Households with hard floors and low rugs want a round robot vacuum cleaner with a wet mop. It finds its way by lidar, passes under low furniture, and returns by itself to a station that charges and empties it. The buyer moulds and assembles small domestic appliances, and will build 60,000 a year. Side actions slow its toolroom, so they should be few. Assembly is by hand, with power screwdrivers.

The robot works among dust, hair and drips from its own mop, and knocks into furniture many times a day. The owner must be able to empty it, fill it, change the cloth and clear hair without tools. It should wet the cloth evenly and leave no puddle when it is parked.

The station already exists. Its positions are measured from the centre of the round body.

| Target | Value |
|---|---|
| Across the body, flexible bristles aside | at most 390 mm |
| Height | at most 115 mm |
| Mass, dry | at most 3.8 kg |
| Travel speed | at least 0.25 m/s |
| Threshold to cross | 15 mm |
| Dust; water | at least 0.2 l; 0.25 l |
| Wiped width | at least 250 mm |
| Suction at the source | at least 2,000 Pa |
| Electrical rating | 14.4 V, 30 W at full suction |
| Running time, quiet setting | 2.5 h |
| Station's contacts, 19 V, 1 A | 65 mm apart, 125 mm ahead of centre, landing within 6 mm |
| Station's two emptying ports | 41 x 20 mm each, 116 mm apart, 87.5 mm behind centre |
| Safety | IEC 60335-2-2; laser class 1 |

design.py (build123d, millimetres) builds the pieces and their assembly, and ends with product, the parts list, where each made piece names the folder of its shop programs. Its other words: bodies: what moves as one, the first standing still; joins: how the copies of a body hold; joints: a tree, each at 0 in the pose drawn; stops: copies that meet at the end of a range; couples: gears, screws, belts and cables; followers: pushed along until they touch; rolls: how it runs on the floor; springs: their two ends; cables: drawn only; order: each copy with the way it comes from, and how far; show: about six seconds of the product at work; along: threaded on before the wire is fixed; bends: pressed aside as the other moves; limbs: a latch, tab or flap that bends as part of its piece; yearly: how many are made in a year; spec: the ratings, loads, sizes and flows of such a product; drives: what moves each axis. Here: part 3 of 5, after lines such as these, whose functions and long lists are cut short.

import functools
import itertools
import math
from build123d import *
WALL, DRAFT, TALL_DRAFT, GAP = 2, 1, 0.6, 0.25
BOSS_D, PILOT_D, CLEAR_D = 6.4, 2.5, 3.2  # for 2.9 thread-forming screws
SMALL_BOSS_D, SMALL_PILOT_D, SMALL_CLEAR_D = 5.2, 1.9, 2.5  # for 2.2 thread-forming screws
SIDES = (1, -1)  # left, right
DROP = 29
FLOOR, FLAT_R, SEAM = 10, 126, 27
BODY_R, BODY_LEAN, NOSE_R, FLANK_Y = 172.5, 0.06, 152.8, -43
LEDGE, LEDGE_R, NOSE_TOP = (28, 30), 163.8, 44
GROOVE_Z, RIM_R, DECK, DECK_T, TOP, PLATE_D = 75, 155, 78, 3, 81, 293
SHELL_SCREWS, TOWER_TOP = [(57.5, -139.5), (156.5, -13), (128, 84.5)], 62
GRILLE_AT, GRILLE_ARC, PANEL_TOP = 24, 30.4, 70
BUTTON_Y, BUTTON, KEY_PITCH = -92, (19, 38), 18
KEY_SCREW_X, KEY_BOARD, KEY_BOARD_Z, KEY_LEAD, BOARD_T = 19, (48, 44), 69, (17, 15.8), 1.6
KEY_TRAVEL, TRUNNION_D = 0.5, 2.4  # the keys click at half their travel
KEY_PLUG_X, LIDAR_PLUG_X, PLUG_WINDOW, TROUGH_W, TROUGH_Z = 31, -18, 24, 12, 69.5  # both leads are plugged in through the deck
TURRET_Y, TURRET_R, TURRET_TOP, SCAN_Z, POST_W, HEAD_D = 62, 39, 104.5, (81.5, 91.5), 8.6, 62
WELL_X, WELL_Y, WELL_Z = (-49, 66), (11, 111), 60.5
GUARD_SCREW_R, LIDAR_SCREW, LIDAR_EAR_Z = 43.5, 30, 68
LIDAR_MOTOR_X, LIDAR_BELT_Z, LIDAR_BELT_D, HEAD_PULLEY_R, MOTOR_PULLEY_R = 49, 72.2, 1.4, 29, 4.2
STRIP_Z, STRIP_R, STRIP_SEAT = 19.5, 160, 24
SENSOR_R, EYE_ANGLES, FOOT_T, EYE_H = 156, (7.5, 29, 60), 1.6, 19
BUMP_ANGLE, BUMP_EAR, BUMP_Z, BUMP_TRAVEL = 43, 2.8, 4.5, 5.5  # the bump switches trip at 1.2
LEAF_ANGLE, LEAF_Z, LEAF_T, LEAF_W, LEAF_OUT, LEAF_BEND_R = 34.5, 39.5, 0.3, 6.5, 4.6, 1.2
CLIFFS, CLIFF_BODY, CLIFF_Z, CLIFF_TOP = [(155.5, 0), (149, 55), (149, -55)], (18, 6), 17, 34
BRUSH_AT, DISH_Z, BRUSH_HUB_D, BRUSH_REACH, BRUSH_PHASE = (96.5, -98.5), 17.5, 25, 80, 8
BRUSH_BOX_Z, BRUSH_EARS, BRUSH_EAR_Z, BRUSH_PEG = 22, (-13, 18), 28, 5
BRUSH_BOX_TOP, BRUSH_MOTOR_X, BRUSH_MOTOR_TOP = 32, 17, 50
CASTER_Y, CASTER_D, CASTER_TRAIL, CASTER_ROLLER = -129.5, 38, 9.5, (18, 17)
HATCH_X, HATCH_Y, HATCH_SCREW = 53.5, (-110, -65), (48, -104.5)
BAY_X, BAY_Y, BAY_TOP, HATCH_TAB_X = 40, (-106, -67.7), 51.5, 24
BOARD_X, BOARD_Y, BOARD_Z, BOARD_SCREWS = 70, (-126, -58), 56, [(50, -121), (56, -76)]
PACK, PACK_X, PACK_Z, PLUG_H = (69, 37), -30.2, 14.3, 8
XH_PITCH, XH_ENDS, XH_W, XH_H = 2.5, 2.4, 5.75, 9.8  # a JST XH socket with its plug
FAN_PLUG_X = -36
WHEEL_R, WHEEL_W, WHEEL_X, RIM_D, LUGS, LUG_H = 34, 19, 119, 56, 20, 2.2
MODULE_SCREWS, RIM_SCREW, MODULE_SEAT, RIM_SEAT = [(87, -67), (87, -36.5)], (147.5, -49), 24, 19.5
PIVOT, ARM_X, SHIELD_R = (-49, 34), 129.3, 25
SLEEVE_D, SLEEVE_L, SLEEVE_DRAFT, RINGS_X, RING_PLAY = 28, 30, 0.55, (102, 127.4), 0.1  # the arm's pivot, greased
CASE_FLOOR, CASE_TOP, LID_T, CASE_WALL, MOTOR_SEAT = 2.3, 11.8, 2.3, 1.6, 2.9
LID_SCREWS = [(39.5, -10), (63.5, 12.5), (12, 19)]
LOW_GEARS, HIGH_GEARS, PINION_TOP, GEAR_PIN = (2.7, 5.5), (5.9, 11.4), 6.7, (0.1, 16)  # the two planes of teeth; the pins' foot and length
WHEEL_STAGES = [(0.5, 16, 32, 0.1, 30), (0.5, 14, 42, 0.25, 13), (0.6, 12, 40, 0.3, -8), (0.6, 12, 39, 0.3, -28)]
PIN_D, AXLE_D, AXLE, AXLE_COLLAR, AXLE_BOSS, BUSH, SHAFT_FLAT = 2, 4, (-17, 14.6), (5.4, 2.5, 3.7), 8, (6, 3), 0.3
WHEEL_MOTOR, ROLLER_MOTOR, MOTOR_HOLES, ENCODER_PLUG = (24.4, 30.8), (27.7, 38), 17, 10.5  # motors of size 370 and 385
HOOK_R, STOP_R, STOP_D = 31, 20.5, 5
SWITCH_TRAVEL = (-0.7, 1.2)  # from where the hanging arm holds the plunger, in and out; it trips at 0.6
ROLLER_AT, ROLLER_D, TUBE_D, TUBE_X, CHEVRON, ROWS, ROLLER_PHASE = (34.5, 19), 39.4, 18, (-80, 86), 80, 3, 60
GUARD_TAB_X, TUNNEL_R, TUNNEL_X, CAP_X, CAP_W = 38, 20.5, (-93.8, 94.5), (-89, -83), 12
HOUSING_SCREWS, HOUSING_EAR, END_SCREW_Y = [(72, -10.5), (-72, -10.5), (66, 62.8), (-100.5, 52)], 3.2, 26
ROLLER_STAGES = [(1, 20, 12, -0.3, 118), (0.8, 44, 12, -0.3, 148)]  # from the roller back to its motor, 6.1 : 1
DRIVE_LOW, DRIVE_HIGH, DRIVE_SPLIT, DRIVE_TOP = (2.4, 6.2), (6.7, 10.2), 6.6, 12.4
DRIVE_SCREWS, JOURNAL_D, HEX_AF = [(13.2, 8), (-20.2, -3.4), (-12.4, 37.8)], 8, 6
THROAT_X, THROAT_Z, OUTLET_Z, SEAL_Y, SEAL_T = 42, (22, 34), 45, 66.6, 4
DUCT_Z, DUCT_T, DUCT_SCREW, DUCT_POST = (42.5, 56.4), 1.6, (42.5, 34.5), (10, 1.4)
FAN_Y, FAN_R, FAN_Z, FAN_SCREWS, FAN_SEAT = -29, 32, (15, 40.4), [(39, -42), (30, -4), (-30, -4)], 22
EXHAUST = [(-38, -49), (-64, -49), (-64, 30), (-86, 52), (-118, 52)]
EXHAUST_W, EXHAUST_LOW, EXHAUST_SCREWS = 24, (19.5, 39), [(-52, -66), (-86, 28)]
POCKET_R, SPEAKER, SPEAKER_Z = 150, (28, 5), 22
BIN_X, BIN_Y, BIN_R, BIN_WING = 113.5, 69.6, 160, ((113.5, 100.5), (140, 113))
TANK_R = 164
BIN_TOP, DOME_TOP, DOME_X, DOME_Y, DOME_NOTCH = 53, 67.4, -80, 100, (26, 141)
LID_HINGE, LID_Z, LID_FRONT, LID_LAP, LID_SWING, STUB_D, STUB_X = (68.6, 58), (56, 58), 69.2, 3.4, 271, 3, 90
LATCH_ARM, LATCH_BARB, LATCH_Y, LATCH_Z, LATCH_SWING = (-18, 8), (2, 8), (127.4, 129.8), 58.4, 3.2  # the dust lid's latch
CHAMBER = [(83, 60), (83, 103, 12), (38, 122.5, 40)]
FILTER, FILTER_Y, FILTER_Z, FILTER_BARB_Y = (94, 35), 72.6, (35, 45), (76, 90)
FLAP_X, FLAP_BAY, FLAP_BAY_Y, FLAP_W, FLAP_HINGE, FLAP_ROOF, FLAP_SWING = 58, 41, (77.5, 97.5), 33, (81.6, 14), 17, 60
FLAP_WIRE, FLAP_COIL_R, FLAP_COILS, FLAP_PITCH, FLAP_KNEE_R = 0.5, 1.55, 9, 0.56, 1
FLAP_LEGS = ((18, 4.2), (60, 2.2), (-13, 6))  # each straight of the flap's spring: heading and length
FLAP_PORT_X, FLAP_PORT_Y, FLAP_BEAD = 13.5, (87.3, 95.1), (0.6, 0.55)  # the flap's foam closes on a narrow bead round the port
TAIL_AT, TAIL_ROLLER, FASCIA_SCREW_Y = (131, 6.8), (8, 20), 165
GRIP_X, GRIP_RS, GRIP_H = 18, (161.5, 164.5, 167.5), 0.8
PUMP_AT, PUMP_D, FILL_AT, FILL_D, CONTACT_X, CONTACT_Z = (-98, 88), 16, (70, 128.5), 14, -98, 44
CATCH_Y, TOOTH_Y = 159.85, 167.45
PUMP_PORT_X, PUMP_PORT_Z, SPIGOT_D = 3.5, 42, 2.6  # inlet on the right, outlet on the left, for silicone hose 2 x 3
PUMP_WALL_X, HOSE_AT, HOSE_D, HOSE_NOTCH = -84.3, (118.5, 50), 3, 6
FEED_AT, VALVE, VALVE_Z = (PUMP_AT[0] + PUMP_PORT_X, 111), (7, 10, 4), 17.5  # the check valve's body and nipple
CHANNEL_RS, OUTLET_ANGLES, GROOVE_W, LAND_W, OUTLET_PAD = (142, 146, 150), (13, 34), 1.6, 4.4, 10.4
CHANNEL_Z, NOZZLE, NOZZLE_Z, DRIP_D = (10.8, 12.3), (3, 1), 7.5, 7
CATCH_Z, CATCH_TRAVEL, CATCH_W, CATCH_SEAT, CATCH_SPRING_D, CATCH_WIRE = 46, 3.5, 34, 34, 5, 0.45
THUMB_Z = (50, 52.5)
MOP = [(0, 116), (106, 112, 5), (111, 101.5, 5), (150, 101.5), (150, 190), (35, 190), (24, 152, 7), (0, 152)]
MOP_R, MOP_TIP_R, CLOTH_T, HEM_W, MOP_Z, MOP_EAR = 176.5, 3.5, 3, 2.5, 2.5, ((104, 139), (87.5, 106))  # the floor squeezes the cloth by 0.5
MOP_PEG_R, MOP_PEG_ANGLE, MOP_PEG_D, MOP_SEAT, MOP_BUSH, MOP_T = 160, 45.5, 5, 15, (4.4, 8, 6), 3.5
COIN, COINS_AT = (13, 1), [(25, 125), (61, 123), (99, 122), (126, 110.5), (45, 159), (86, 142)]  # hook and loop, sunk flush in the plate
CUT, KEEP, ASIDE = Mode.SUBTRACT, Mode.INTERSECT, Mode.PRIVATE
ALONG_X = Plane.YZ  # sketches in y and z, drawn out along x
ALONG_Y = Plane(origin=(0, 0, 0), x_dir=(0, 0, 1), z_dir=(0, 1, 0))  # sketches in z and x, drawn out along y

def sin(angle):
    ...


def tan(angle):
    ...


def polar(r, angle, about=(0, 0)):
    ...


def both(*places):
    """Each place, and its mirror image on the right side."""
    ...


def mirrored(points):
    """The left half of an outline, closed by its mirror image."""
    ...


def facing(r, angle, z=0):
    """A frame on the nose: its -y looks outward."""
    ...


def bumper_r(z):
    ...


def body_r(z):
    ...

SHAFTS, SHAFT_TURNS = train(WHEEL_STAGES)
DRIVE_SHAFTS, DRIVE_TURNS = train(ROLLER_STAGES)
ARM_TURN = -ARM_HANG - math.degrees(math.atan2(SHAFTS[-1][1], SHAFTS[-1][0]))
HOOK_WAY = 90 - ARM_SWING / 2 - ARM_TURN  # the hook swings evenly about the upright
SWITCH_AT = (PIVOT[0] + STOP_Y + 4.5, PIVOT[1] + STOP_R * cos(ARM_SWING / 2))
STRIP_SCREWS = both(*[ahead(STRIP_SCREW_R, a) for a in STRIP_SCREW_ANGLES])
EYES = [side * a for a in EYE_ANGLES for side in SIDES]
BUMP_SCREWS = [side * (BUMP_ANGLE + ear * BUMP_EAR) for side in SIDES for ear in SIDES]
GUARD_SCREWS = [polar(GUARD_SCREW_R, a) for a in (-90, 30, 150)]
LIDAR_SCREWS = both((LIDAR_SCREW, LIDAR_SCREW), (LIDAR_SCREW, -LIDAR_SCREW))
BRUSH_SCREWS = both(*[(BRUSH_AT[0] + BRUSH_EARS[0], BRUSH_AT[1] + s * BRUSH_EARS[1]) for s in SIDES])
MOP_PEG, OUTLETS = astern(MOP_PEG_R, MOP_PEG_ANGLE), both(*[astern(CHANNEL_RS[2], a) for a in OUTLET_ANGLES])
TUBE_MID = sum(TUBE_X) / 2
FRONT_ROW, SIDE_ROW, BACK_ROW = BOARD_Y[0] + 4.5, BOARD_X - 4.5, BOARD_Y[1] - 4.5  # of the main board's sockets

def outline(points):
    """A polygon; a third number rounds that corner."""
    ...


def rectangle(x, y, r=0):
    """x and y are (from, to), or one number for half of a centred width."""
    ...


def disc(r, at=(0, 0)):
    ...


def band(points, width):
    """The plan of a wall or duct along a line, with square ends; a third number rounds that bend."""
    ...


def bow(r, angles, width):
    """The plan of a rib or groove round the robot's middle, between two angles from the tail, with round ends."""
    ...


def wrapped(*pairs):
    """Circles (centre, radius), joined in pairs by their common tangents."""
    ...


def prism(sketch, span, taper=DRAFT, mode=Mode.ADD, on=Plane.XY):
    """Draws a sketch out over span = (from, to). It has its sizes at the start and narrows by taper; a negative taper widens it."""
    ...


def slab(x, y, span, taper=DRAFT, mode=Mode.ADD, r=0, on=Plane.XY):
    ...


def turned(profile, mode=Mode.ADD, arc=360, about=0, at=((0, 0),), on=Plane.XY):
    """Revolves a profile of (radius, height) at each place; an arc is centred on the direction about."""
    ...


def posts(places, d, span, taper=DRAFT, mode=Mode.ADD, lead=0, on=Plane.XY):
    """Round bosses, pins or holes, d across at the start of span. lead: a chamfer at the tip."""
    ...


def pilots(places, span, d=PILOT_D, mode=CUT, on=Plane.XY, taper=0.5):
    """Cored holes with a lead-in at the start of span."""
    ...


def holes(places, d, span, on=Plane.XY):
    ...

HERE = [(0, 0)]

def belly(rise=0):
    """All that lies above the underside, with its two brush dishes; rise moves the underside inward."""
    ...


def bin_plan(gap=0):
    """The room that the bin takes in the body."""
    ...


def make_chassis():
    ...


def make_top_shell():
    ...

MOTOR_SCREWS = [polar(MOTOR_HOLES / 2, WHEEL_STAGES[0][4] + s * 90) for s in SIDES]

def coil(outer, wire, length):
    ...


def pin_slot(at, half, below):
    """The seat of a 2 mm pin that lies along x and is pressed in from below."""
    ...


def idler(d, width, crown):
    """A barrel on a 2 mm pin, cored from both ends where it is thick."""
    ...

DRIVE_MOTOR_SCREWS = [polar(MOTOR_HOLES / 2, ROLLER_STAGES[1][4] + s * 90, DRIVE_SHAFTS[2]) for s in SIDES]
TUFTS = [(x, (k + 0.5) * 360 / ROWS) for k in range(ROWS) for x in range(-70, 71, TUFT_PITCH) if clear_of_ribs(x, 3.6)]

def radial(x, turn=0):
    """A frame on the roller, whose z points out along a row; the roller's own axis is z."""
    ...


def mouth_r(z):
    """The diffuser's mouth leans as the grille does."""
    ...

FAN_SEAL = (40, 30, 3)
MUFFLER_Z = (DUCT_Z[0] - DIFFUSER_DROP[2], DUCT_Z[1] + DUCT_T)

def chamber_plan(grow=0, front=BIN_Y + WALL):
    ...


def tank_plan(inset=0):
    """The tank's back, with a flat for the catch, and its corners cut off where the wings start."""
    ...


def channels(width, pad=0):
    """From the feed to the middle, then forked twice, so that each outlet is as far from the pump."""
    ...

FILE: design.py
def make_bin():
    """Dust chamber in the middle, water tank round it, a dry bay for the pump on the right, and the water's channels underneath."""
    tall, (hinge_y, hinge_z), (tail_y, tail_z) = TALL_DRAFT, FLAP_HINGE, TAIL_AT
    flaps, bead = both((FLAP_X, 0)), FLAP_BEAD[0]
    with BuildPart() as tub:
        slab(BIN_X, (BIN_Y, 200), (5, BIN_TOP), -tall)
        prism(tank_plan(), (5, BIN_TOP), tall, KEEP)
        with BuildPart():  # the tail, on which the fascia stands
            prism(bin_plan(), (5, SEAM), -tall)
            with BuildPart(mode=CUT):
                prism(outline(mirrored([(100, 60), (116, 60), (112, 103), (138, 115.4), (138, 200)])), (5, 30), -tall)
                add(belly(WALL), mode=KEEP)
        posts([(0, FASCIA_SCREW_Y)], 9.4, (15, STRIP_SEAT + 0.6))
        with Locations(*[Rot(0, 0, 90 + side * angle) for angle in (14, 30, MOP_PEG_ANGLE) for side in SIDES]):  # they locate the fascia for welding
            slab((TANK_R - 1, BODY_R - WALL - 0.1), 0.8, (15, SEAM + 2.5))
        posts(both(MOP_PEG), MOP_BUSH[1] + 4.2, (MOP_SEAT, MOP_SEAT + 9.5))
        with Locations(*both(MOP_PEG)):  # webs to the tank's wall
            slab(9.5, 0.8, (MOP_SEAT, MOP_SEAT + 8))
        add(belly(), mode=KEEP)
        with BuildPart(mode=CUT):
            slab(BIN_X - WALL, (BIN_Y + WALL, 200), (5, BIN_TOP + 1), -tall)
            prism(tank_plan(2.6), (5, BIN_TOP + 1), -tall, KEEP)
            add(belly(WALL), mode=KEEP)
            with BuildPart(mode=CUT):
                prism(chamber_plan(2.6, 50) - chamber_plan(0, 40), (5, BIN_TOP + 2), tall)
                prism(band([(PUMP_WALL_X, 100), (PUMP_WALL_X, 140)], 2.6), (5, BIN_TOP + 2), tall)
                with Locations(*both((STUB_X - 3, 0))):  # the tank's seam runs round the lid's hinges on these
                    slab(4.8, (60, BIN_Y + 4.6), (5, BIN_TOP + 2), tall)
                with Locations(*flaps):
                    slab(FLAP_BAY / 2 + WALL, (FLAP_BAY_Y[0] - WALL, FLAP_BAY_Y[1] + WALL), (5, FLAP_ROOF + WALL), r=2)
                slab(TAIL_ROLLER[1] / 2 + 6, (tail_y - 7.5, tail_y + 6.8), (5, tail_z + 6.6), r=2)
                posts([FEED_AT], VALVE[0] + 4.2, (5, VALVE_Z + 6.5))
                posts([PUMP_AT], PUMP_D + 4.2, (5, 26))
        with Locations(*flaps):
            slab(FLAP_BAY / 2 + 2.3, (FLAP_BAY_Y[0] - WALL, FLAP_BAY_Y[1] + WALL), (FLOOR + 1, FLOOR - 0.4), 0, r=2)
        with BuildPart(mode=CUT):  # a seam marks off the dust chamber's floor
            prism((chamber_plan(1.7) - chamber_plan(0.9)) & rectangle(100, (FLAP_BAY_Y[1] + 4, 200)), (5, 15), 0)
            add(belly(0.3), mode=CUT)
        slab(TAIL_ROLLER[1] / 2 + 4.5, (tail_y - 6.2, tail_y + 6.2), (tail_z + 6.5, tail_z - 1.8), DRAFT, r=2)
        posts(both(MOP_PEG), MOP_BUSH[1] + 3.8, (MOP_SEAT + 4.5, MOP_SEAT))
        with BuildPart():  # the channels' walls, on which their cover is welded
            prism(channels(LAND_W, OUTLET_PAD - 3) - channels(GROOVE_W), (CHANNEL_Z[1], 18), 0)
            add(belly(0.8), mode=CUT)
        with BuildPart():  # ribs under the tail, for the fingers that pull the bin out
            for r in GRIP_RS:
                prism(bow(r, (-6, 6), 1), (15, 23), 0)
            with Locations(*both((GRIP_X, 0))):
                slab(0.9, (GRIP_RS[0] - 3, GRIP_RS[-1]), (15, 23), 0)
            add(Pos(0, 0, -GRIP_H) * belly(), mode=KEEP)
            add(belly(0.8), mode=CUT)
        for side in SIDES:  # the front wall rises to the lid's seal; saddles close the hinges from below
            slab(tuple(sorted((side * 40, side * (CHAMBER[0][0] + LID_LAP)))), (LID_FRONT - 0.05, LID_FRONT + 1.85), (BIN_TOP - 0.5, BIN_TOP + WALL), 0)
            slab(tuple(sorted((side * (STUB_X - 2.9), side * STUB_X))), (LID_HINGE[0] - STUB_D / 2, LID_HINGE[0] + STUB_D / 2), (BIN_TOP, LID_HINGE[1] - STUB_D / 2 - 0.15), 0)
        with BuildPart(mode=CUT):
            with Locations(*flaps):
                slab(FLAP_BAY / 2, FLAP_BAY_Y, (5, FLAP_ROOF), tall, r=0.8)
                for side in SIDES:
                    slab(tuple(sorted((side * (FLAP_W / 2 + 0.3), side * 25))), (70, hinge_y + 3.2), (FLAP_ROOF + 1, hinge_z - 2), DRAFT, CUT)
                slab(FLAP_PORT_X + bead, (FLAP_PORT_Y[0] - bead, FLAP_PORT_Y[1] + bead), (FLAP_ROOF + 1, FLAP_ROOF - FLAP_BEAD[1]), 0, CUT, r=1 + bead)
                slab(FLAP_PORT_X, FLAP_PORT_Y, (FLAP_ROOF - 1, FLAP_ROOF + 3), 0, r=1)
            slab(TAIL_ROLLER[1] / 2 + 0.5, (tail_y - 4.7, tail_y + 4.7), (tail_z - 3, tail_z + 4.6), tall, r=0.5)
            posts(both(MOP_PEG), MOP_BUSH[1] + 0.06, (5, MOP_SEAT + MOP_BUSH[2]), 0)
            posts(both(MOP_PEG), MOP_PEG_D + 0.6, (5, MOP_SEAT + 7.5), 0)
            posts([PUMP_AT], PUMP_D, (16, 30), -0.5)
            posts([FEED_AT], GROOVE_W + 0.4, (5, 30), 0)
            pilots([FEED_AT], (VALVE_Z + 6.5, VALVE_Z), VALVE[0] + 0.16, Mode.ADD)
            posts([(0, FASCIA_SCREW_Y)], 6.2, (5, STRIP_SEAT - 1.4))
            posts([(0, FASCIA_SCREW_Y)], CLEAR_D, (5, 30), 0)
            prism(rectangle(THROAT_Z, THROAT_X, 2), (BIN_Y - 2, BIN_Y + 2.05), 0, on=ALONG_Y)
            slab(THROAT_X, (BIN_Y - 3, BIN_Y + 3), (OUTLET_Z, 60), -DRAFT)
            slab((CONTACT_X - 6, CONTACT_X + 6), (BIN_Y - 3, BIN_Y + 3), (CONTACT_Z, 60), -tall)
            slab((PUMP_WALL_X - 3, PUMP_WALL_X + 3), (HOSE_AT[0] - HOSE_NOTCH / 2, HOSE_AT[0] + HOSE_NOTCH / 2), (BIN_TOP - HOSE_NOTCH, 60), -DRAFT)  # for the dip tube's seal
        with Locations(*flaps):
            pin_slot(FLAP_HINGE, FLAP_BAY / 2 - 0.3, hinge_z - 2.5)
        pin_slot(TAIL_AT, TAIL_ROLLER[1] / 2 + 3.2, tail_z - 2.8)
    return tub.part


def make_channel_cover():
    """Closes the channels, so that the pump's pressure reaches all four nozzles. A low rim locates it for welding."""
    low, high = CHANNEL_Z
    with BuildPart() as cover:
        prism(channels(LAND_W + 2, OUTLET_PAD), (low, high + 0.4), 0)
        prism(channels(LAND_W + 0.3, OUTLET_PAD - 2.7), (high, high + 1), 0, CUT)
        posts(OUTLETS, NOZZLE[0] + 0.3, (low + 0.5, NOZZLE_Z), 2)
        posts(OUTLETS, NOZZLE[1], (NOZZLE_Z, high + 1), -2, CUT)
    return cover.part


def dome_plan(inset=0):
    """The tank's upper room, behind the dust lid."""
    back = tank_plan(0.3 + 1.65 * inset) & rectangle((DOME_X + inset, BIN_X - inset), (DOME_Y + inset, 200))
    return back - chamber_plan(LID_LAP + 1.6 + inset, 60) - rectangle(DOME_NOTCH[0] + inset, (DOME_Y, DOME_NOTCH[1] + inset), 3 + inset)


def make_tank_lid():
    """Welded on."""
    (y, z), top, r, edge = LID_HINGE, BIN_TOP + WALL, STUB_D / 2 + 0.15, CHAMBER[0][0] + LID_LAP + 0.3
    with BuildPart() as lid:
        prism((tank_plan(0.3) & rectangle(BIN_X + 0.5, (LID_FRONT, 200))) + rectangle(BIN_X + 2.6, (LID_FRONT, 97), 1), (BIN_TOP, top), 0)
        prism(dome_plan(), (top, DOME_TOP), TALL_DRAFT)
        prism(dome_plan(WALL), (BIN_TOP - 1, DOME_TOP - WALL), TALL_DRAFT, CUT)
        prism((tank_plan(2.3) - tank_plan(3.5)) & rectangle(75, (DOME_Y, 200)), (BIN_TOP + 0.5, BIN_TOP - 1.5), 0)
        prism(chamber_plan(0.4, 60), (BIN_TOP - 2, top + 1), 0, CUT)
        for side in SIDES:
            slab(tuple(sorted((side * edge, side * (STUB_X + 1.9)))), (y - r - 1.5, y + r + 2.5), (BIN_TOP, z + r + 1.5), TALL_DRAFT)
        prism(outline([(y - r - 0.05, BIN_TOP - 1), (y + r + 0.05, BIN_TOP - 1), (y + r, z + r, r - 0.05), (y - r, z + r, r - 0.05)]), (-STUB_X - 0.25, STUB_X + 0.25), 0, CUT, ALONG_X)
        slab(edge - 0.05, (60, LID_FRONT + 1.9), (BIN_TOP - 1, top + 0.5), 0, CUT)
        back = LATCH_Y[1] + 1.7  # the keeper of the dust lid's latch
        prism(outline([(back, top - 0.5), (back + 2.4, top - 0.5), (back + 2.3, LATCH_Z + 2.6), (back - 0.4, LATCH_Z + 2.6), (LATCH_Y[1] + 0.25, LATCH_Z + 0.7), (LATCH_Y[1] + 0.25, LATCH_Z + 0.05), (back, LATCH_Z + 0.05)]),
              (LATCH_BARB[0] - 1, LATCH_BARB[1] + 1), 0, on=ALONG_X)
        holes([FILL_AT], FILL_D, (top, DOME_TOP + 1))
    return lid.part


def make_dust_lid():
    """Swings right over, until it lies on the bin's front. Its skirt holds the filter, and the room over that leads to the outlet.."""
    half, back, (low, high), edge = FILTER[0] / 2, FILTER_Y + FILTER[1], FILTER_Z, CHAMBER[0][0] + LID_LAP
    with BuildPart() as lid:
        prism(chamber_plan(LID_LAP, LID_FRONT), LID_Z, 0)
        with BuildPart():
            slab(half + 2.4, (FILTER_Y - 0.15, back + 2.4), (LID_Z[0], low), TALL_DRAFT, r=0.6)
            slab(half - 1.5, (60, back - 1.5), (high - 1, LID_Z[1]), TALL_DRAFT, CUT)
            slab(half + 0.25, (60, back + 0.25), (low - 1, high), TALL_DRAFT, CUT)
        for side in SIDES:
            barb = [(low, half - 0.6), (low, half + 2.15), (low - 2.4, half + 2.1), (low - 2.4, half + 0.5), (low - 0.5, half - 0.6)]
            prism(outline([(z, side * x) for z, x in barb]), FILTER_BARB_Y, 0, on=ALONG_Y)
            posts([LID_HINGE], STUB_D + 1.6, (side * (edge - 4), side * (edge - 0.05)), 0, on=ALONG_X)
            posts([LID_HINGE], STUB_D, (side * (edge - 1), side * STUB_X), 0, lead=0.3, on=ALONG_X)
        # The latch: a finger bends its arm forward, until that meets the lid's edge
        slab((LATCH_ARM[0] - 5, LATCH_ARM[0]), (CHAMBER[2][1] + 1, LATCH_Y[1] + 0.1), (LID_Z[0], DOME_TOP - 2), TALL_DRAFT)
        slab((LATCH_ARM[0] - 1, LATCH_ARM[1]), LATCH_Y, (LID_Z[0], DOME_TOP), TALL_DRAFT)
        prism(outline([(LATCH_Y[1] - 0.5, LID_Z[0]), (LATCH_Y[1], LID_Z[0]), (LATCH_Y[1] + 1, LATCH_Z - 0.4), (LATCH_Y[1] + 1, LATCH_Z), (LATCH_Y[1] - 0.5, LATCH_Z)]), (LATCH_BARB[0], LATCH_BARB[1] - 0.2), 0, on=ALONG_X)
    return lid.part


LID_SEAL_T, FILTER_SEAL_T = 1.5, 2


def make_lid_seal():
    """Foam under the lid's edge."""
    with BuildPart() as seal:
        prism(chamber_plan(LID_LAP, LID_FRONT) - chamber_plan(-0.2, LID_FRONT + 3.2) - rectangle(THROAT_X, (60, 80)), (0, LID_SEAL_T), 0)
    return seal.part


def make_filter_seal():
    """Foam inside the front wall, on which filter and skirt close."""
    with BuildPart() as seal:
        prism(rectangle(FILTER[0] / 2 + 3.5, (FILTER_Z[0] + 1, LID_Z[0] - LID_SEAL_T), 1) - rectangle(THROAT_X, (OUTLET_Z, 60), 1), (0, FILTER_SEAL_T), 0)
    return seal.part


def make_hose_seal():
    """A grommet round the dip tube, slid into the notch between tank and pump bay and squeezed by the tank's lid."""
    half = HOSE_NOTCH / 2 + 0.4
    with BuildPart() as seal:
        slab(half, half, (-2, 2), 0, r=0.4)
        for side in SIDES:
            slab(half + 0.8, (-half - 0.8, half), (side * 0.85, side * 2), 0, r=0.4)
        holes(HERE, HOSE_D, (-3, 3))
    return seal.part


def make_fill_plug():
    """Its bead snaps under the dome, and its pinhole lets air in as the water is drawn.."""
    r, top, under = FILL_D / 2, DOME_TOP, DOME_TOP - WALL
    with BuildPart() as plug:
        turned([(0.4, top + 1.6), (r + 2, top + 1.6, 0.6), (r + 2, top), (r + 0.35, top), (r + 0.35, under), (r + 0.7, under - 0.5), (r - 0.6, under - 2.5), (r - 1.6, under - 2.5), (r - 1.8, top), (0.4, top)])
        slab(4, (r, r + 8), (top + 0.3, top + 1.6), 0, r=2)
    return plug.part


def make_bin_fascia():
    """The bin's part of the body's wall."""
    high, y = PANEL_TOP - 0.3, FASCIA_SCREW_Y
    arc = 2 * (90 - GRILLE_AT - GRILLE_ARC / 2) - 0.8
    with BuildPart() as fascia:
        turned([(BODY_R, SEAM), (body_r(high), high, 0.5), (BIN_R - 1, high), (BIN_R - 1, high - WALL), (body_r(high - WALL) - WALL, high - WALL), (BODY_R - WALL, SEAM)], arc=arc + 4, about=90)
        prism(outline(mirrored([(0, 0), polar(200, 90 - arc / 2), (200, 200)])), (SEAM, 80), TALL_DRAFT, KEEP)
        with BuildPart():  # boss, and guides for the catch
            posts([(0, y)], BOSS_D + 0.3, (CATCH_SEAT, STRIP_SEAT + 0.6))
            posts([(0, y)], CATCH_SPRING_D - 1.2, (CATCH_SEAT, CATCH_SEAT + 1.5), lead=0.4)
            prism(outline([(y, SEAM), (BODY_R - 1, SEAM), (body_r(48) - 1, 48), (168.4, 48), (168.1, CATCH_SEAT), (y, CATCH_SEAT)]), (-3.6, 3.6), 0, on=ALONG_X)
            with Locations(*both((CATCH_W / 2 + 1.2, 0))):
                slab(1, (BIN_R + 0.6, BODY_R), (high - 1, 40), TALL_DRAFT)
            turned([(0, 20), (body_r(20) - 0.8, 20), (body_r(high) - 0.8, high), (0, high)], KEEP, about=-90)
        slab(CATCH_W / 2 - 2.2, (BIN_R - 3, 180), (THUMB_Z[0] - CATCH_TRAVEL - 0.2, 80), -TALL_DRAFT, CUT)
        pilots([(0, y)], (STRIP_SEAT + 0.6, CATCH_SEAT - 1.2))
    return fascia.part


def make_bin_catch():
    """A thumb goes into the fascia's notch and presses the pad down, which draws the tooth from behind the top shell's rim."""
    shoulder, front = PANEL_TOP - 0.3 - WALL, CATCH_Y
    with BuildPart() as catch:
        slab((CATCH_Z, shoulder), CATCH_W / 2, (front, front + 2.2), 0, on=ALONG_Y)
        slab((shoulder - WALL, shoulder), CATCH_W / 2, (front + 2.2, TOOTH_Y - 0.55), TALL_DRAFT, on=ALONG_Y)
        slab((CATCH_Z, CATCH_Z + WALL), CATCH_W / 2, (front + 2.2, 168.1), TALL_DRAFT, on=ALONG_Y)
        slab(THUMB_Z, CATCH_W / 2 - 2.5, (front + 2.2, 170.6), TALL_DRAFT, r=0.8, on=ALONG_Y)
        prism(outline([(front, shoulder - 1), (TOOTH_Y, shoulder - 1), (TOOTH_Y, PANEL_TOP + 2.6), (TOOTH_Y - 0.8, PANEL_TOP + 2.6), (front, PANEL_TOP - 1)]), (-6, 6), 0, on=ALONG_X)
    return catch.part


def make_catch_spring():
    return coil(CATCH_SPRING_D, CATCH_WIRE, CATCH_Z - CATCH_SEAT)


FLAP_L, FLAP_T, FLAP_SEAL = 15.2, 1.75, (FLAP_W - 1, 11, 1)


def make_flap():
    """Hinged on x. The station's suction draws it open until its tail meets the roof."""
    roof, half = FLAP_ROOF - FLAP_HINGE[1], FLAP_W / 2
    tail = roof / sin(FLAP_SWING)
    with BuildPart() as flap:
        slab(half, (2.4, FLAP_L), (0, FLAP_T), 0, r=0.8)
        for side in SIDES:
            span = tuple(sorted((side * 3, side * half)))
            prism(outline([(-tail, 0), (-2.1, 0), (-2.05, 2.1, 2), (4, FLAP_T), (4, 0), (2.3, -2.1, 1.5), (-2.4, -2.1, 1.5)]), span, 0, on=ALONG_X)
        holes(HERE, PIN_D + 0.15, (-half - 1, half + 1), ALONG_X)
        posts([(0, FLAP_L - 4)], 2.6, (0.5, -0.3), 0)
    return flap.part


def make_flap_seal():
    with BuildPart() as seal:
        slab(FLAP_SEAL[0] / 2, (FLAP_L - FLAP_SEAL[1], FLAP_L), (0, FLAP_SEAL[2]), 0, r=1)
    return seal.part


def make_tail_roller():
    return idler(*TAIL_ROLLER, 0.5)


# ---------------------------------------------------------------- mop
def mop_plan(inset=0):
    with BuildSketch() as plan:
        add(outline(mirrored(MOP)) & disc(MOP_R))
        fillet([v for v in plan.vertices() if math.hypot(v.X, v.Y) > MOP_R - 0.1], MOP_TIP_R)
        if inset:
            offset(amount=-inset, kind=Kind.INTERSECTION)
    return plan.sketch


def make_mop_plate():
    """Its flat underside presses the whole cloth; the drops fall straight through it from the tank's nozzles."""
    top, floor = FLOOR - 0.6, MOP_Z + MOP_T
    (x0, x1), (y0, y1) = MOP_EAR
    with BuildPart() as plate:
        prism(mop_plan(1), (top, MOP_Z), 3)
        with Locations(*both(((x0 + x1) / 2, 0))):
            for end in (top + 2, MOP_Z + 3.5):
                slab((x1 - x0) / 2, (y0, y1), (top, end), 3, r=1.5)
            slab((x1 - x0) / 2 - 1.8, (y0 + 1.8, y1 - 1.8), (top + 3, floor + 2.5), 3, CUT, r=1)
        prism(mop_plan(3) & rectangle(200, (y1 + 0.2, 200)), (top + 1, floor), 3, CUT)
        slab(TAIL_ROLLER[1] / 2 + 5.2, (TAIL_AT[0] - 6.9, TAIL_AT[0] + 6.9), (MOP_Z - 1, top), -DRAFT, CUT, r=2)
        posts(both(MOP_PEG), MOP_BUSH[1] + 2.4, (MOP_Z + 1, MOP_SEAT))
        posts(both(MOP_PEG), MOP_PEG_D, (MOP_SEAT - 1, MOP_SEAT + 7), 0, lead=0.8)
        posts(both(MOP_PEG), MOP_BUSH[1] - 2, (MOP_Z - 1, MOP_SEAT - 2.5), DRAFT, CUT)
        posts(OUTLETS, DRIP_D + 3, (floor - 1, CHANNEL_Z[0] - 0.1))  # collars keep the drops out of the tray
        posts(OUTLETS, DRIP_D, (MOP_Z - 1, CHANNEL_Z[0]), DRAFT, CUT)
        posts(both(*COINS_AT), COIN[0] + 0.4, (MOP_Z - 0.1, MOP_Z + COIN[1]), 3, CUT)
    return plate.part


def make_mop_cloth():
    with BuildPart() as cloth:
        prism(mop_plan(HEM_W), (0, CLOTH_T), 0)
    return cloth.part


def mop_hem():
    """The overlock stitching round the cloth's edge, drawn as a solid bead"""
    with BuildPart() as hem:
        prism(mop_plan() - mop_plan(HEM_W), (0, CLOTH_T), 0)
        fillet(hem.faces().sort_by(Axis.Z)[0].edges(), 0.8)
    return hem.part


# ---------------------------------------------------------------- circuit boards
def main_board_plan():
    return rectangle(BOARD_X, BOARD_Y, 2)


def make_main_board():
    with BuildPart() as board:
        prism(main_board_plan(), (0, BOARD_T), 0)
        holes(both(*BOARD_SCREWS), CLEAR_D, (-1, 3))
    return board.part


def make_key_board():
    with BuildPart() as board:
        slab(KEY_BOARD[0] / 2, KEY_BOARD[1] / 2, (0, BOARD_T), 0, r=2)
        holes(both((KEY_SCREW_X, 0)), SMALL_CLEAR_D, (-1, 3))
    return board.part


def flap_wire():
    r, (first, middle, last) = FLAP_COIL_R, FLAP_LEGS
    angle = 360 * FLAP_COILS + middle[0] - first[0]
    helix = Rot(0, 0, first[0] - 90) * Edge.make_helix(FLAP_PITCH, FLAP_PITCH * angle / 360, r, center=(0, 0, -FLAP_PITCH * angle / 720))
    leg = Edge.make_line(helix @ 1, helix @ 1 + polar(middle[1], middle[0]))
    knee = Edge.make_tangent_arc(leg @ 1, leg % 1, leg @ 1 + polar(2 * FLAP_KNEE_R * sin((middle[0] - last[0]) / 2), (middle[0] + last[0]) / 2))
    return Wire([Edge.make_line(helix @ 0 - polar(first[1], first[0]), helix @ 0), helix, leg, knee, Edge.make_line(knee @ 1, knee @ 1 + polar(last[1], last[0]))])


def make_flap_spring():
    """Wound round the flap's pin, so that opening winds it tighter; one leg lies on the bay's roof, the cranked one under the flap."""
    path = flap_wire()
    with BuildPart() as spring:
        with BuildSketch(Plane(path @ 0, z_dir=path % 0)):
            Circle(FLAP_WIRE / 2)
        sweep(path=path, is_frenet=True)
    return spring.part


# ---------------------------------------------------------------- bought parts
@functools.cache
def pan_screw(d, length, head_d, head_h, point):
    """point: the length of a thread-forming screw's cone, or of a machine screw's chamfer."""
    tip = 0.1 * d if point > 1 else d / 2 - point
    with BuildPart() as screw:
        turned([(0, -length), (tip, -length), (d / 2, point - length), (d / 2, 0), (head_d / 2, 0), (head_d / 2, 0.55 * head_h), (0.3 * head_d, head_h), (0, head_h)])
        with PolarLocations(0, 2, 0, 180):
            slab(0.27 * head_d, 0.06 * head_d, (head_h, 0.35 * head_h), 0, CUT)
    return screw.part


def ring(inner, outer, height):
    with BuildPart() as part:
        turned([(inner / 2, 0), (outer / 2, 0), (outer / 2, height), (inner / 2, height)])
    return part.part


def dowel(d, length):
    r, c = d / 2, d / 10
    with BuildPart() as pin:  # ISO 2338
        turned([(0, 0), (r - c, 0), (r, c), (r, length - c), (r - c, length), (0, length)])
    return pin.part


def e_clip():
    with BuildPart() as clip:  # DIN 6799 3.2
        prism(disc(3.5) - disc(1.6) - outline([(0, -1.35), (1.3, -1.35), (4, -1.7), (4, 1.7), (1.3, 1.35), (0, 1.35)]), (0, 0.6), 0)
    return clip.part


def can_motor(d, length, boss, shaft_d):
    """A brushed motor's can: its face is z = 0, and its shaft points up."""
    r = d / 2
    turned([(shaft_d / 2 + 0.03, boss[1]), (boss[0] / 2, boss[1]), (boss[0] / 2, 0), (r, 0, 0.8), (r, -length, 0.5), (shaft_d / 2 + 0.03, -length), (shaft_d / 2 + 0.03, 3 - length), (r - 3.2, 3 - length), (r - 3.2, -4),
            (shaft_d / 2 + 0.03, -4)])


def armature(d, length, shaft_d, span):
    r = shaft_d / 2
    turned([(0, span[0]), (r, span[0]), (r, 3.2 - length), (2.6, 3.2 - length), (2.6, 8 - length), (d / 2 - 3.7, 9.5 - length), (d / 2 - 3.7, -6), (2.6, -4.2), (r, -4.2), (r, span[1] - 0.2), (r - 0.2, span[1]), (0, span[1])])
    slab((r - SHAFT_FLAT, shaft_d), shaft_d, (2.3, span[1]), 0, CUT)


def wheel_motor():
    """Size 370, with the Hall encoder's board and socket at its back."""
    d, length = WHEEL_MOTOR
    with BuildPart() as motor:
        can_motor(d, length, (6.4, 1.5), 2)
        holes([(0, s * MOTOR_HOLES / 2) for s in SIDES], 3, (0, -3.6))
        for side in SIDES:
            slab(tuple(sorted((side * 7, side * 9))), 1.2, (0.5 - length, -length - 1.4), 0)
            slab((side * 3.4 - 1.5, side * 3.4 + 1.5), (-8.4, -6.2), (-length - 2.7, -length - 5.6), 0)
        turned([(2, -length - 1.2), (11.5, -length - 1.2), (11.5, -length - 2.8), (2, -length - 2.8)])
        slab(6, (6, ENCODER_PLUG), (-length - 2.7, -length - 6.6), 0)
    return motor.part


def wheel_rotor():
    d, length = WHEEL_MOTOR
    with BuildPart() as rotor:
        armature(d, length, 2, (-length - 6, PINION_TOP))
        posts(HERE, 10.6, (-length - 3.4, -length - 5.8), 0)  # eight-pole magnet
    return rotor.part


def roller_motor():
    d, length = ROLLER_MOTOR
    with BuildPart() as motor:
        can_motor(d, length, (10, 2), 2.3)
        holes([(0, s * MOTOR_HOLES / 2) for s in SIDES], 2.5, (0, -3.6))
        slab(5, (6.5, 11), (0.5 - length, -length - 3), 0)
    return motor.part


def roller_rotor():
    with BuildPart() as rotor:
        armature(*ROLLER_MOTOR, 2.3, (-ROLLER_MOTOR[1] - 1, DRIVE_HIGH[1]))
    return rotor.part


def drop_switch():
    """Its two posts point along +x; the plunger faces -y."""
    with BuildPart() as switch:
        slab((-3.6, 1.6), 6.4, (-5.8, 0), 0, on=ALONG_X)
        slab((-1 - SWITCH_TRAVEL[1], -0.4 - SWITCH_TRAVEL[0]), 1.65, (-4.55, -1.25), 0, CUT, on=ALONG_X)
        slab((-4, -2), 1.05, (-4.05, -1.75), 0, CUT, on=ALONG_X)
        posts([(0, s * 3.25) for s in SIDES], 1.95, (-0.5, 3), 0, lead=0.3, on=ALONG_X)
    return switch.part


def drop_plunger():
    """Pressed in by the peg of the hanging arm."""
    with BuildPart() as plunger:
        slab((-4.53, -0.8), 1, (-4, -1.8), 0, on=ALONG_X)
        slab((-1, -0.4), 1.6, (-4.5, -1.3), 0, on=ALONG_X)
    return plunger.part


def brush_gearmotor():
    """Its output is at the origin, and its motor stands toward -x."""
    (x, y), top, motor = BRUSH_EARS, BRUSH_BOX_TOP, (-BRUSH_MOTOR_X, 0)
    with BuildPart() as unit:
        prism(wrapped((((0, 0), 12.5), (motor, 12.5))), (BRUSH_BOX_Z, top))
        slab((x - 3.4, x + 3.4), y + 3.4, (BRUSH_EAR_Z, BRUSH_EAR_Z + WALL), 0, r=3.3)
        turned([(0, top - 1), (12.2, top - 1), (12.2, BRUSH_MOTOR_TOP, 0.8), (3, BRUSH_MOTOR_TOP), (3, BRUSH_MOTOR_TOP + 1), (0, BRUSH_MOTOR_TOP + 1)], at=[motor])
        slab((-10.5, -6.5), 3, (BRUSH_MOTOR_TOP - 1, BRUSH_MOTOR_TOP + 2.5), 0)
        holes([(x, s * y) for s in SIDES], CLEAR_D, (BRUSH_EAR_Z - 1, top))
        turned([(0, 20), (3.6, 20), (3.6, 25), (10.4, 25), (10.4, 28.4), (0, 28.4)], CUT)
    return unit.part


def brush_output():
    seat = BRUSH_BOX_Z - WALL - 0.6
    with BuildPart() as shaft:
        turned([(0, seat), (3.5, seat), (3.5, 25.1), (10, 25.1), (10, 28.3), (0, 28.3)])
        slab(BRUSH_PEG / 2, BRUSH_PEG / 2, (seat + 1, 12.2), 0, r=0.6)
    return shaft.part


def fan_housing():
    """About the fan's axis: inlet on top, outlet toward -x."""
    (low, high), (x, y), half = FAN_Z, (EXHAUST[0][0], EXHAUST[0][1] - FAN_Y), EXHAUST_W / 2
    with BuildPart() as fan:
        prism(disc(FAN_R) + rectangle((x, 0), (y - half, y + half)), (EXHAUST_LOW[0], high), 0)
        posts(HERE, 36, (EXHAUST_LOW[0] + 1, low), 4)
        for sx, sy in FAN_SCREWS:
            reach = math.hypot(sx, sy - FAN_Y)
            with Locations(Rot(0, 0, math.degrees(math.atan2(sy - FAN_Y, sx)))):
                prism(rectangle((FAN_R - 2, reach + 3.8), 5.2, 1.5) - disc(3, (reach, 0)) - rectangle((reach, reach + 5), 2.6), (FAN_SEAT + 2, FAN_SEAT + 4), 0)
        slab((-FAN_R - 6, -FAN_R + 2), (1, 9), (EXHAUST_LOW[0], EXHAUST_LOW[0] + 6), 0)
        with BuildPart(mode=CUT):
            prism(disc(FAN_R - DUCT_T) + rectangle((x - 1, 0), (y - half + DUCT_T, y + half - DUCT_T)), (EXHAUST_LOW[0] + DUCT_T, high - DUCT_T), 0)
            posts(HERE, FAN_SEAL[1], (high - 3, high + 1), 0)
            posts(HERE, 27, (low, 27), 0, CUT)
        holes(HERE, 3.06, (low + 1.5, 28))
    return fan.part


def fan_impeller():
    top = FAN_Z[1] - DUCT_T - 0.5
    with BuildPart() as impeller:
        turned([(0, FAN_Z[0] + 1.6), (1.5, FAN_Z[0] + 1.6), (1.5, 27.2), (26, 27.2), (26, 28.4), (6, 28.4), (3, 33), (0, 33)])
        turned([(15, top), (16.2, top), (26, top - 2.4), (26, top - 3.4), (15, top - 1)])
        with BuildPart():
            with PolarLocations(0, 9):
                prism(band([(12, 0), (19, 4.5, 12), (21.5, 14)], 1), (28, top), 0)
            turned([(0, 27.5), (25.8, 27.5), (25.8, top - 2.9), (15.5, top - 0.5), (0, top - 0.5)], KEEP)
    return impeller.part


def grommet():
    with BuildPart() as rubber:
        turned([(2, 0), (4.2, 0), (4.2, 2), (3, 2), (3, 4), (4.2, 4), (4.2, 6), (2, 6)])
    return rubber.part


EYELET_H = 6


def eyelet():
    """The screw clamps it, and its flange squeezes the grommet."""
    with BuildPart() as sleeve:
        turned([(1.55, 0), (2, 0), (2, EYELET_H - 0.5), (3.8, EYELET_H - 0.5), (3.8, EYELET_H), (1.55, EYELET_H)])
    return sleeve.part


def lidar_base():
    """About the head's axis, with its bearing, the seat of the drive motor, and the socket for its lead."""
    top, motor = LIDAR_EAR_Z + WALL, (LIDAR_MOTOR_X, 0)
    with BuildPart() as base:
        prism(disc(35) + disc(13.8, motor) + rectangle((20, LIDAR_MOTOR_X), 13), (top, WELL_Z + 0.5))
        prism(wrapped(*[(((0, 0), 6), (p, 3.6)) for p in LIDAR_SCREWS]), (LIDAR_EAR_Z, top), 0)
        slab((LIDAR_PLUG_X - 6, LIDAR_PLUG_X + 6), (-36, -25), (WELL_Z + 1.5, WELL_Z + 6.5), 0)
        turned([(0, 63), (18.6, 63), (18.6, 66), (15.1, 66), (15.1, top + 1), (0, top + 1)], CUT)
        holes([motor], 24.36, (WELL_Z, top + 1))
        slab((LIDAR_MOTOR_X - 3, LIDAR_MOTOR_X + 3), (-15, -11), (WELL_Z, WELL_Z + 6), 0, CUT)
        holes(LIDAR_SCREWS, CLEAR_D, (LIDAR_EAR_Z - 1, top + 1))
    return base.part


def pulley_rim(r, low, high):
    half = LIDAR_BELT_D / 2
    return [(r + 1, low), (r + 1, LIDAR_BELT_Z - half - 0.5), (r, LIDAR_BELT_Z - half), (r, LIDAR_BELT_Z + half), (r + 1, LIDAR_BELT_Z + half + 0.5), (r + 1, high)]

def lidar_head():
    """Laser and line sensor look toward -x."""
    r, low, z = HEAD_D / 2, LIDAR_EAR_Z + WALL + 0.4, sum(SCAN_Z) / 2
    with BuildPart() as head:
        turned([(0, 63.1), (18.5, 63.1), (18.5, 65.9), (15, 65.9), (15, low), *pulley_rim(HEAD_PULLEY_R, low, 75.6), (r, 75.6), (r - 0.4, 99, 1.5), (0, 99)])
        for y, width, lens in ((-14, 4.5, 5), (12, 7, 7.5)):
            slab((y - width, y + width), (z - 4.5, z + 4.5), (-r - 1, -21), 3, CUT, r=3, on=ALONG_X)
            posts([(y, z)], lens, (-20.5, -22.5), 10, on=ALONG_X)
    return head.part


def lidar_motor():
    with BuildPart() as motor:  # size 300
        turned([(0, WELL_Z + 0.5), (12.2, WELL_Z + 0.5, 0.6), (12.2, LIDAR_EAR_Z + WALL, 0.6), (1.03, LIDAR_EAR_Z + WALL), (1.03, 68.5), (9.5, 68.5), (9.5, 63), (0, 63)])
    return motor.part


def lidar_pulley():
    low = LIDAR_EAR_Z + WALL + 0.4
    with BuildPart() as rotor:
        turned([(0, 63.1), (9, 63.1), (9, 68.4), (1, 68.4), (1, low), *pulley_rim(MOTOR_PULLEY_R, low, 75), (0, 75)])
    return rotor.part


def lidar_belt():
    half = LIDAR_BELT_D / 2
    path = wrapped((((0, 0), HEAD_PULLEY_R + half), ((LIDAR_MOTOR_X, 0), MOTOR_PULLEY_R + half))).wire()
    with BuildPart() as belt:
        with BuildSketch(Plane(path @ 0, z_dir=path % 0)):
            Circle(half)
        sweep(path=path)
    return belt.part


def battery():
    """Four 18650 cells, two by two, in a shrunk sleeve."""
    y, half = sum(BAY_Y) / 2, PACK[1] / 2
    with BuildPart() as pack:
        slab((y - half, y + half), (PACK_Z, PACK_Z + PACK[1]), (PACK_X, PACK_X + PACK[0]), 0, r=9.2, on=ALONG_X)
        fillet(pack.faces().filter_by(Axis.X).edges(), 1.2)
    return pack.part


def cliff_sensor():
    x, y = CLIFF_BODY[0] / 2 - 0.1, CLIFF_BODY[1] / 2 - 0.1
    with BuildPart() as sensor:
        slab(x, y, (CLIFF_Z, CLIFF_TOP - 3), 0)
        slab(4.5, 2, (CLIFF_TOP - 4, CLIFF_TOP), 0)
        for side in SIDES:
            slab((side * 4.2 - 3.4, side * 4.2 + 3.4), 2, (CLIFF_Z - 1, CLIFF_Z + 1.6), 0, CUT, r=0.5)
            posts([(side * 4.2, 0)], 3, (CLIFF_Z + 2, CLIFF_Z + 0.2), 0, lead=0.7)
    return sensor.part


def eye():
    """Emitter and receiver look toward -y; the origin is under the screw."""
    with BuildPart() as sensor:
        slab(7, (-7.5, 2.8), (0, FOOT_T), 0, r=1)
        slab(7, (-7.5, -3), (1, EYE_H), 0, r=1)
        posts([(12, s * 3.4) for s in SIDES], 4.6, (-7, -8.4), 0, lead=1, on=ALONG_Y)
        holes(HERE, SMALL_CLEAR_D, (-1, 3))
    return sensor.part


BUMP_TIP = SENSOR_R - bumper_r(NOSE_TOP + BUMP_Z) + 3.6


def bump_switch():
    """A light barrier in a case, broken by a sprung plunger that faces -y."""
    x, y = polar(SENSOR_R, BUMP_EAR - 90, (0, SENSOR_R))
    with BuildPart() as switch:
        slab(x + 3, (-2.8, 3.2), (0, FOOT_T), 0, r=1)
        slab(4.5, (-7.5, 9), (0, 2 * BUMP_Z), 0, r=0.5)
        holes([(BUMP_Z, 0)], 3.5, (-8, -6), ALONG_Y)
        holes([(BUMP_Z, 0)], 5.1, (-6.3, BUMP_TRAVEL - 5.5), ALONG_Y)
        holes(both((x, y)), SMALL_CLEAR_D, (-1, 3))
    return switch.part


def bump_plunger():
    with BuildPart() as plunger:
        turned([(0, BUMP_TIP), (1.7, BUMP_TIP, 1.2), (1.7, -6.3), (2.5, -6.3), (2.5, -5.5), (0, -5.5)], at=[(BUMP_Z, 0)], on=ALONG_Y)
    return plunger.part


def speaker():
    half, deep = SPEAKER[0] / 2 - 0.1, SPEAKER[1] / 2 - 0.1
    with BuildPart() as box:
        slab(half, (0, 2 * half), (-deep, deep), 0, r=2, on=ALONG_X)
        turned([(0, deep - 0.6), (4, deep - 1.6), (11, deep - 0.4), (12, deep), (0, deep)], CUT, at=[(0, half)], on=ALONG_X)
    return box.part


def pump():
    with BuildPart() as unit:
        turned([(0, 16), (PUMP_D / 2 - 0.1, 16, 0.8), (PUMP_D / 2 - 0.1, 46, 0.6), (0, 46)])
        slab(4, (-7, -2), (45, 50), 0)
        posts([(PUMP_PORT_Z, side * PUMP_PORT_X) for side in SIDES], SPIGOT_D, (5, PUMP_D / 2 + 2), 0, on=ALONG_Y)
    return unit.part


def check_valve():
    d, length, nipple = VALVE
    with BuildPart() as valve:
        turned([(0.7, 0), (d / 2, 0, 0.4), (d / 2, length, 0.8), (SPIGOT_D / 2, length), (SPIGOT_D / 2, length + nipple - 1), (1, length + nipple), (0.7, length + nipple)])
    return valve.part


def contact_block(span, pins=0):
    """Two poles that feed the pump when the bin is in; pins: how far the sprung plungers stand out."""
    with BuildPart() as block:
        slab(5.9, span, (CONTACT_Z, BIN_TOP - 0.3), 0)
        if pins:
            posts([(CONTACT_Z + 4, s * 2.5) for s in SIDES], 1.5, (span[1] - 1, span[1] + pins), 0, lead=0.3, on=ALONG_Y)
    return block.part


def dust_filter():
    half, depth, (low, high) = FILTER[0] / 2, FILTER[1], FILTER_Z
    with BuildPart() as cassette:
        prism(rectangle(half, (0, depth)) - rectangle(half - 7, (2, depth - 2)), FILTER_Z, 0)
        folds = [(-half + 7 + k * (FILTER[0] - 14) / 30, (low + 1, high - 2)[k % 2]) for k in range(31)]
        prism(outline([(z, x) for x, z in folds] + [(z + 1.2, x) for x, z in folds[::-1]]), (1, depth - 1), 0, on=ALONG_Y)
    return cassette.part


def coin():
    with BuildPart() as pair:
        posts(HERE, COIN[0], (0, COIN[1]), 0)
    return pair.part


@functools.cache
def socket(ways):
    """JST PH, top entry, with its keyed plug pushed home."""
    with BuildPart() as pair:
        slab(ways + 0.95, 2.25, (0, 6), 0)
        slab(ways + 0.9, 1.6, (5, PLUG_H), 0)
        slab(max(ways - 2, 0.5), (-3, -1.7), (2, 7), 0, CUT)
    return pair.part


def xh_socket(ways):
    """JST XH, top entry, with its keyed plug pushed home."""
    length, width, height = ways * XH_PITCH + XH_ENDS, XH_W, XH_H
    with BuildPart() as pair:
        slab(length / 2, width / 2, (0, 7), 0)
        slab(length / 2 - 0.1, width / 2 - 0.8, (6, height), 0)
        slab(length / 2 - 3, (-width, 0.7 - width / 2), (2, 8), 0, CUT)
    return pair.part


def key_socket():
    """JST PH, four ways, side entry, about its row of pins; the plug points along +y."""
    with BuildPart() as pair:
        slab(4.95, (-1.35, 6.25), (-4.8, 0), 0)
        slab(4.9, (6, 8.25), (-4, -0.8), 0)
    return pair.part


def tact_switch():
    with BuildPart() as switch:
        slab(3, 3, (0, 2.6), 0, r=0.3)
        turned([(0, 1.2 - KEY_TRAVEL), (2.35, 1.2 - KEY_TRAVEL), (2.35, 1.7 + KEY_TRAVEL), (1.75, 1.7 + KEY_TRAVEL), (1.75, 3), (0, 3)], CUT)
    return switch.part


def tact_plunger():
    with BuildPart() as plunger:
        turned([(0, 1.2), (2.3, 1.2), (2.3, 1.7), (1.7, 1.7), (1.7, 3.5, 0.4), (0, 3.5)])
    return plunger.part


# ---------------------------------------------------------------- where the pieces stand
UP = Pos(0, 0, DROP)
FLIP = Rot(180, 0, 0)


def across(x, at, side=1):
    """A frame whose z runs across the robot, and whose x runs back."""
    return Plane((x, *at), x_dir=(0, 1, 0), z_dir=(side, 0, 0)).location


def on_arm(side, at=(0, 0), z=0, turn=0):
    return across(side * ARM_X, PIVOT, side) * Rot(0, 0, side * ARM_TURN) * Pos(at[0], side * at[1], z) * Rot(0, 0, side * turn)


def on_drive(at=(0, 0), z=0, turn=0):
    return across(TUNNEL_X[1], ROLLER_AT) * Pos(*at, z) * Rot(0, 0, turn)


def on_flank(side, r, z):
    return Rot(0, 0, 90 - side * (90 - GRILLE_AT)) * Pos(r, 0, z)


def spots(places, z, turn=Rot()):
    return [Pos(*p, z) * turn for p in places]


SHAFT_PLACES = [[on_arm(side, at, 0, turn) for side in SIDES] for at, turn in zip(SHAFTS, SHAFT_TURNS)]
MOTOR_PLACES = [on_arm(side, turn=WHEEL_STAGES[0][4] + 90 * (1 - side)) for side in SIDES]
WHEEL_PLACES = [on_arm(side, SHAFTS[-1], WHEEL_X - ARM_X, -ARM_TURN) for side in SIDES]
SWITCH_X = RINGS_X[1] - 1.7 + (SWITCH_AT[1] - FLOOR) * tan(0.55)
SWITCH_PLACES = [Pos(side * SWITCH_X, *SWITCH_AT) * Rot(0, 90 - 90 * side, 0) for side in SIDES]
BRUSH_PLACES = [Pos(side * BRUSH_AT[0], BRUSH_AT[1]) * Rot(0, 0, 90 - 90 * side) for side in SIDES]
HUB_PLACES = [place * Rot(0, 0, -side * BRUSH_PHASE) for place, side in zip(BRUSH_PLACES, SIDES)]
ROLLER_PLACE = across(TUBE_MID, ROLLER_AT) * Rot(0, 0, ROLLER_PHASE)
IDLE_END, CAP_PLACE = across(TUBE_X[0], ROLLER_AT, -1), across(CAP_X[1], ROLLER_AT, -1)
DRIVE_MOTOR_PLACE = on_drive(DRIVE_SHAFTS[2], 0, ROLLER_STAGES[1][4])
TURRET, CASTER, FAN = Pos(0, TURRET_Y), Pos(0, CASTER_Y) * Rot(0, 0, 180), Pos(0, FAN_Y)
CASTER_AXLE = (CASTER_Y + CASTER_TRAIL, CASTER_ROLLER[0] / 2)
FLAP_PLACES = [Pos(side * FLAP_X, *FLAP_HINGE) for side in SIDES]
LEAF_PLACES = [facing(SENSOR_R, side * LEAF_ANGLE, LEAF_Z) for side in SIDES]
EYE_PLACES = [facing(SENSOR_R, angle, NOSE_TOP) for angle in EYES]
BUMP_PLACES = [facing(SENSOR_R, side * BUMP_ANGLE, NOSE_TOP) for side in SIDES]
FRONT_WALL = Pos(0, BIN_Y + WALL, 5) * Rot(TALL_DRAFT, 0, 0) * Pos(0, 0, -5)  # the inner face of the bin's front wall
KEY_PLACES = spots([(0, BUTTON_Y + side * KEY_PITCH / 2) for side in SIDES], KEY_BOARD_Z + BOARD_T)
BOARD_TOP, PLUG_TOP = BOARD_Z + BOARD_T, BOARD_Z + BOARD_T + PLUG_H
HOOK = polar(HOOK_R, HOOK_WAY)
TUFT_PLACES = [ROLLER_PLACE * radial(*tuft) for tuft in TUFTS]
MUFFLER_PLACE = on_flank(-1, mouth_r(MUFFLER_Z[0]), MUFFLER_Z[0]) * Rot(0, -math.degrees(math.atan(BODY_LEAN)), 0) * ALONG_X.location
CLOTH_PLACE = Pos(0, 0, MOP_Z - CLOTH_T)

# The sockets on top of the main board: ways, x, y and turn. Speaker and drop switches have an empty third way, so that their plugs fit no motor's socket;
# the lidar has an empty seventh, so that its plug is too wide for a wheel's socket
WAY_WORDS = {2: "Two", 3: "Three", 4: "Four", 6: "Six", 7: "Seven"}
SOCKETS = {"nose cliff": (4, 0, FRONT_ROW, 0), "key": (4, KEY_PLUG_X, BACK_ROW, 0), "roller": (2, 42, BACK_ROW, 0), "speaker": (3, 52, BACK_ROW, 0),
           "lidar": (7, LIDAR_PLUG_X - 1, BACK_ROW, 0), "fan": (4, FAN_PLUG_X, BACK_ROW, 0), "pump": (2, -51, BACK_ROW, 0)}
for hand, sign in zip(("left", "right"), SIDES):
    SOCKETS |= {f"{hand} {use}": (ways, sign * x, FRONT_ROW, 0) for use, ways, x in (("inner eye", 4, 14), ("pad", 2, 26), ("middle eye", 4, 38))}
    SOCKETS |= {f"{hand} {use}": (ways, sign * SIDE_ROW, y, 90) for use, ways, y in (("bump", 4, -119.5), ("brush", 2, -110), ("cliff", 4, -100.5), ("outer eye", 4, -89), ("drop", 3, -79), ("wheel", 6, -67))}
XH_SOCKETS = {"fan": "Fan socket", "left pad": "Pad socket", "right pad": "Pad socket"}  # JST XH, which mates with none of the others' JST PH
SOCKET_PIECES = {use: XH_SOCKETS.get(use, f"{WAY_WORDS[ways]}-way socket") for use, (ways, *_) in SOCKETS.items()}


def socket_places(piece):
    return [Pos(x, y, BOARD_TOP) * Rot(0, 0, turn) for use, (_, x, y, turn) in SOCKETS.items() if SOCKET_PIECES[use] == piece]


SCREWS = {
    "Screw 2.9x9.5": {
        "hatch": spots(both(HATCH_SCREW), 12.7, FLIP),
        "board": spots(both(*BOARD_SCREWS), BOARD_TOP),
        "brush": spots(BRUSH_SCREWS, BRUSH_EAR_Z + WALL),
        "housing": spots(HOUSING_SCREWS, ROLLER_AT[1] + HOUSING_EAR),
        "drive": [on_drive((side * END_SCREW_Y, 0), WALL) for side in SIDES],
        "lidar": [TURRET * p for p in spots(LIDAR_SCREWS, LIDAR_EAR_Z + WALL)],
        "guard": [TURRET * p for p in spots(GUARD_SCREWS, DECK - 2.6)],
        "shell": spots(both(*SHELL_SCREWS), TOWER_TOP - WALL, FLIP),
        "module": spots(both(*MODULE_SCREWS), MODULE_SEAT - WALL, FLIP) + spots(both(RIM_SCREW), RIM_SEAT - 2.2, FLIP),
        "suction": spots(both(DUCT_SCREW), DUCT_Z[1] + DUCT_T),
        "exhaust": [Pos(*p, z + DUCT_T) for p, z in zip(EXHAUST_SCREWS, (EXHAUST_LOW[1], DUCT_Z[1]))],
        "fascia": spots([(0, FASCIA_SCREW_Y)], STRIP_SEAT - 1.4, FLIP)},
    "Screw 2.9x13": {"fan": spots(FAN_SCREWS, FAN_SEAT + EYELET_H)},
    "Screw 2.2x8": {
        "eye": [p * Pos(0, 0, FOOT_T) for p in EYE_PLACES],
        "bump": [facing(SENSOR_R, angle, NOSE_TOP + FOOT_T) for angle in BUMP_SCREWS],
        "leaf": [p * Pos(0, 0, LEAF_T) for p in LEAF_PLACES],
        "key": spots(both((KEY_SCREW_X, BUTTON_Y)), KEY_BOARD_Z, FLIP),
        "drive lid": [on_drive(p, DRIVE_SPLIT + 1.6) for p in DRIVE_SCREWS],
        "left hook": [on_arm(1, HOOK, 11.5)], "right hook": [on_arm(-1, HOOK, 11.5)],
        "strip": spots(STRIP_SCREWS, STRIP_SEAT - WALL, FLIP),
        "left lid": [on_arm(1, p, CASE_TOP + LID_T) for p in LID_SCREWS], "right lid": [on_arm(-1, p, CASE_TOP + LID_T) for p in LID_SCREWS]},
    # The motors' screws have a dry nylon locking patch; the others lock themselves in the plastic
    "Screw M3x6": {"left motor": [on_arm(1, p, MOTOR_SEAT) for p in MOTOR_SCREWS], "right motor": [on_arm(-1, p, MOTOR_SEAT) for p in MOTOR_SCREWS]},
    "Screw M2.5x5": {"roller motor": [on_drive(p, WALL) for p in DRIVE_MOTOR_SCREWS]}}


def screws_of(size, d, length, *head):
    return [UP * place * pan_screw(d, length, *head) for places in SCREWS[size].values() for place in places]


def screws(*uses):
    """The names of the screws that serve these uses."""
    return [f"{size}-{k + 1}" for size, groups in SCREWS.items() for k, use in enumerate(use for use, places in groups.items() for _ in places) if use in uses]


def stand(piece, places):
    return [UP * place * piece for place in places]


if __name__ == "__main__":
    assembly = Compound(children=[
        UP * make_chassis(),  # Chassis-1
        UP * make_top_shell(),  # Top shell-1
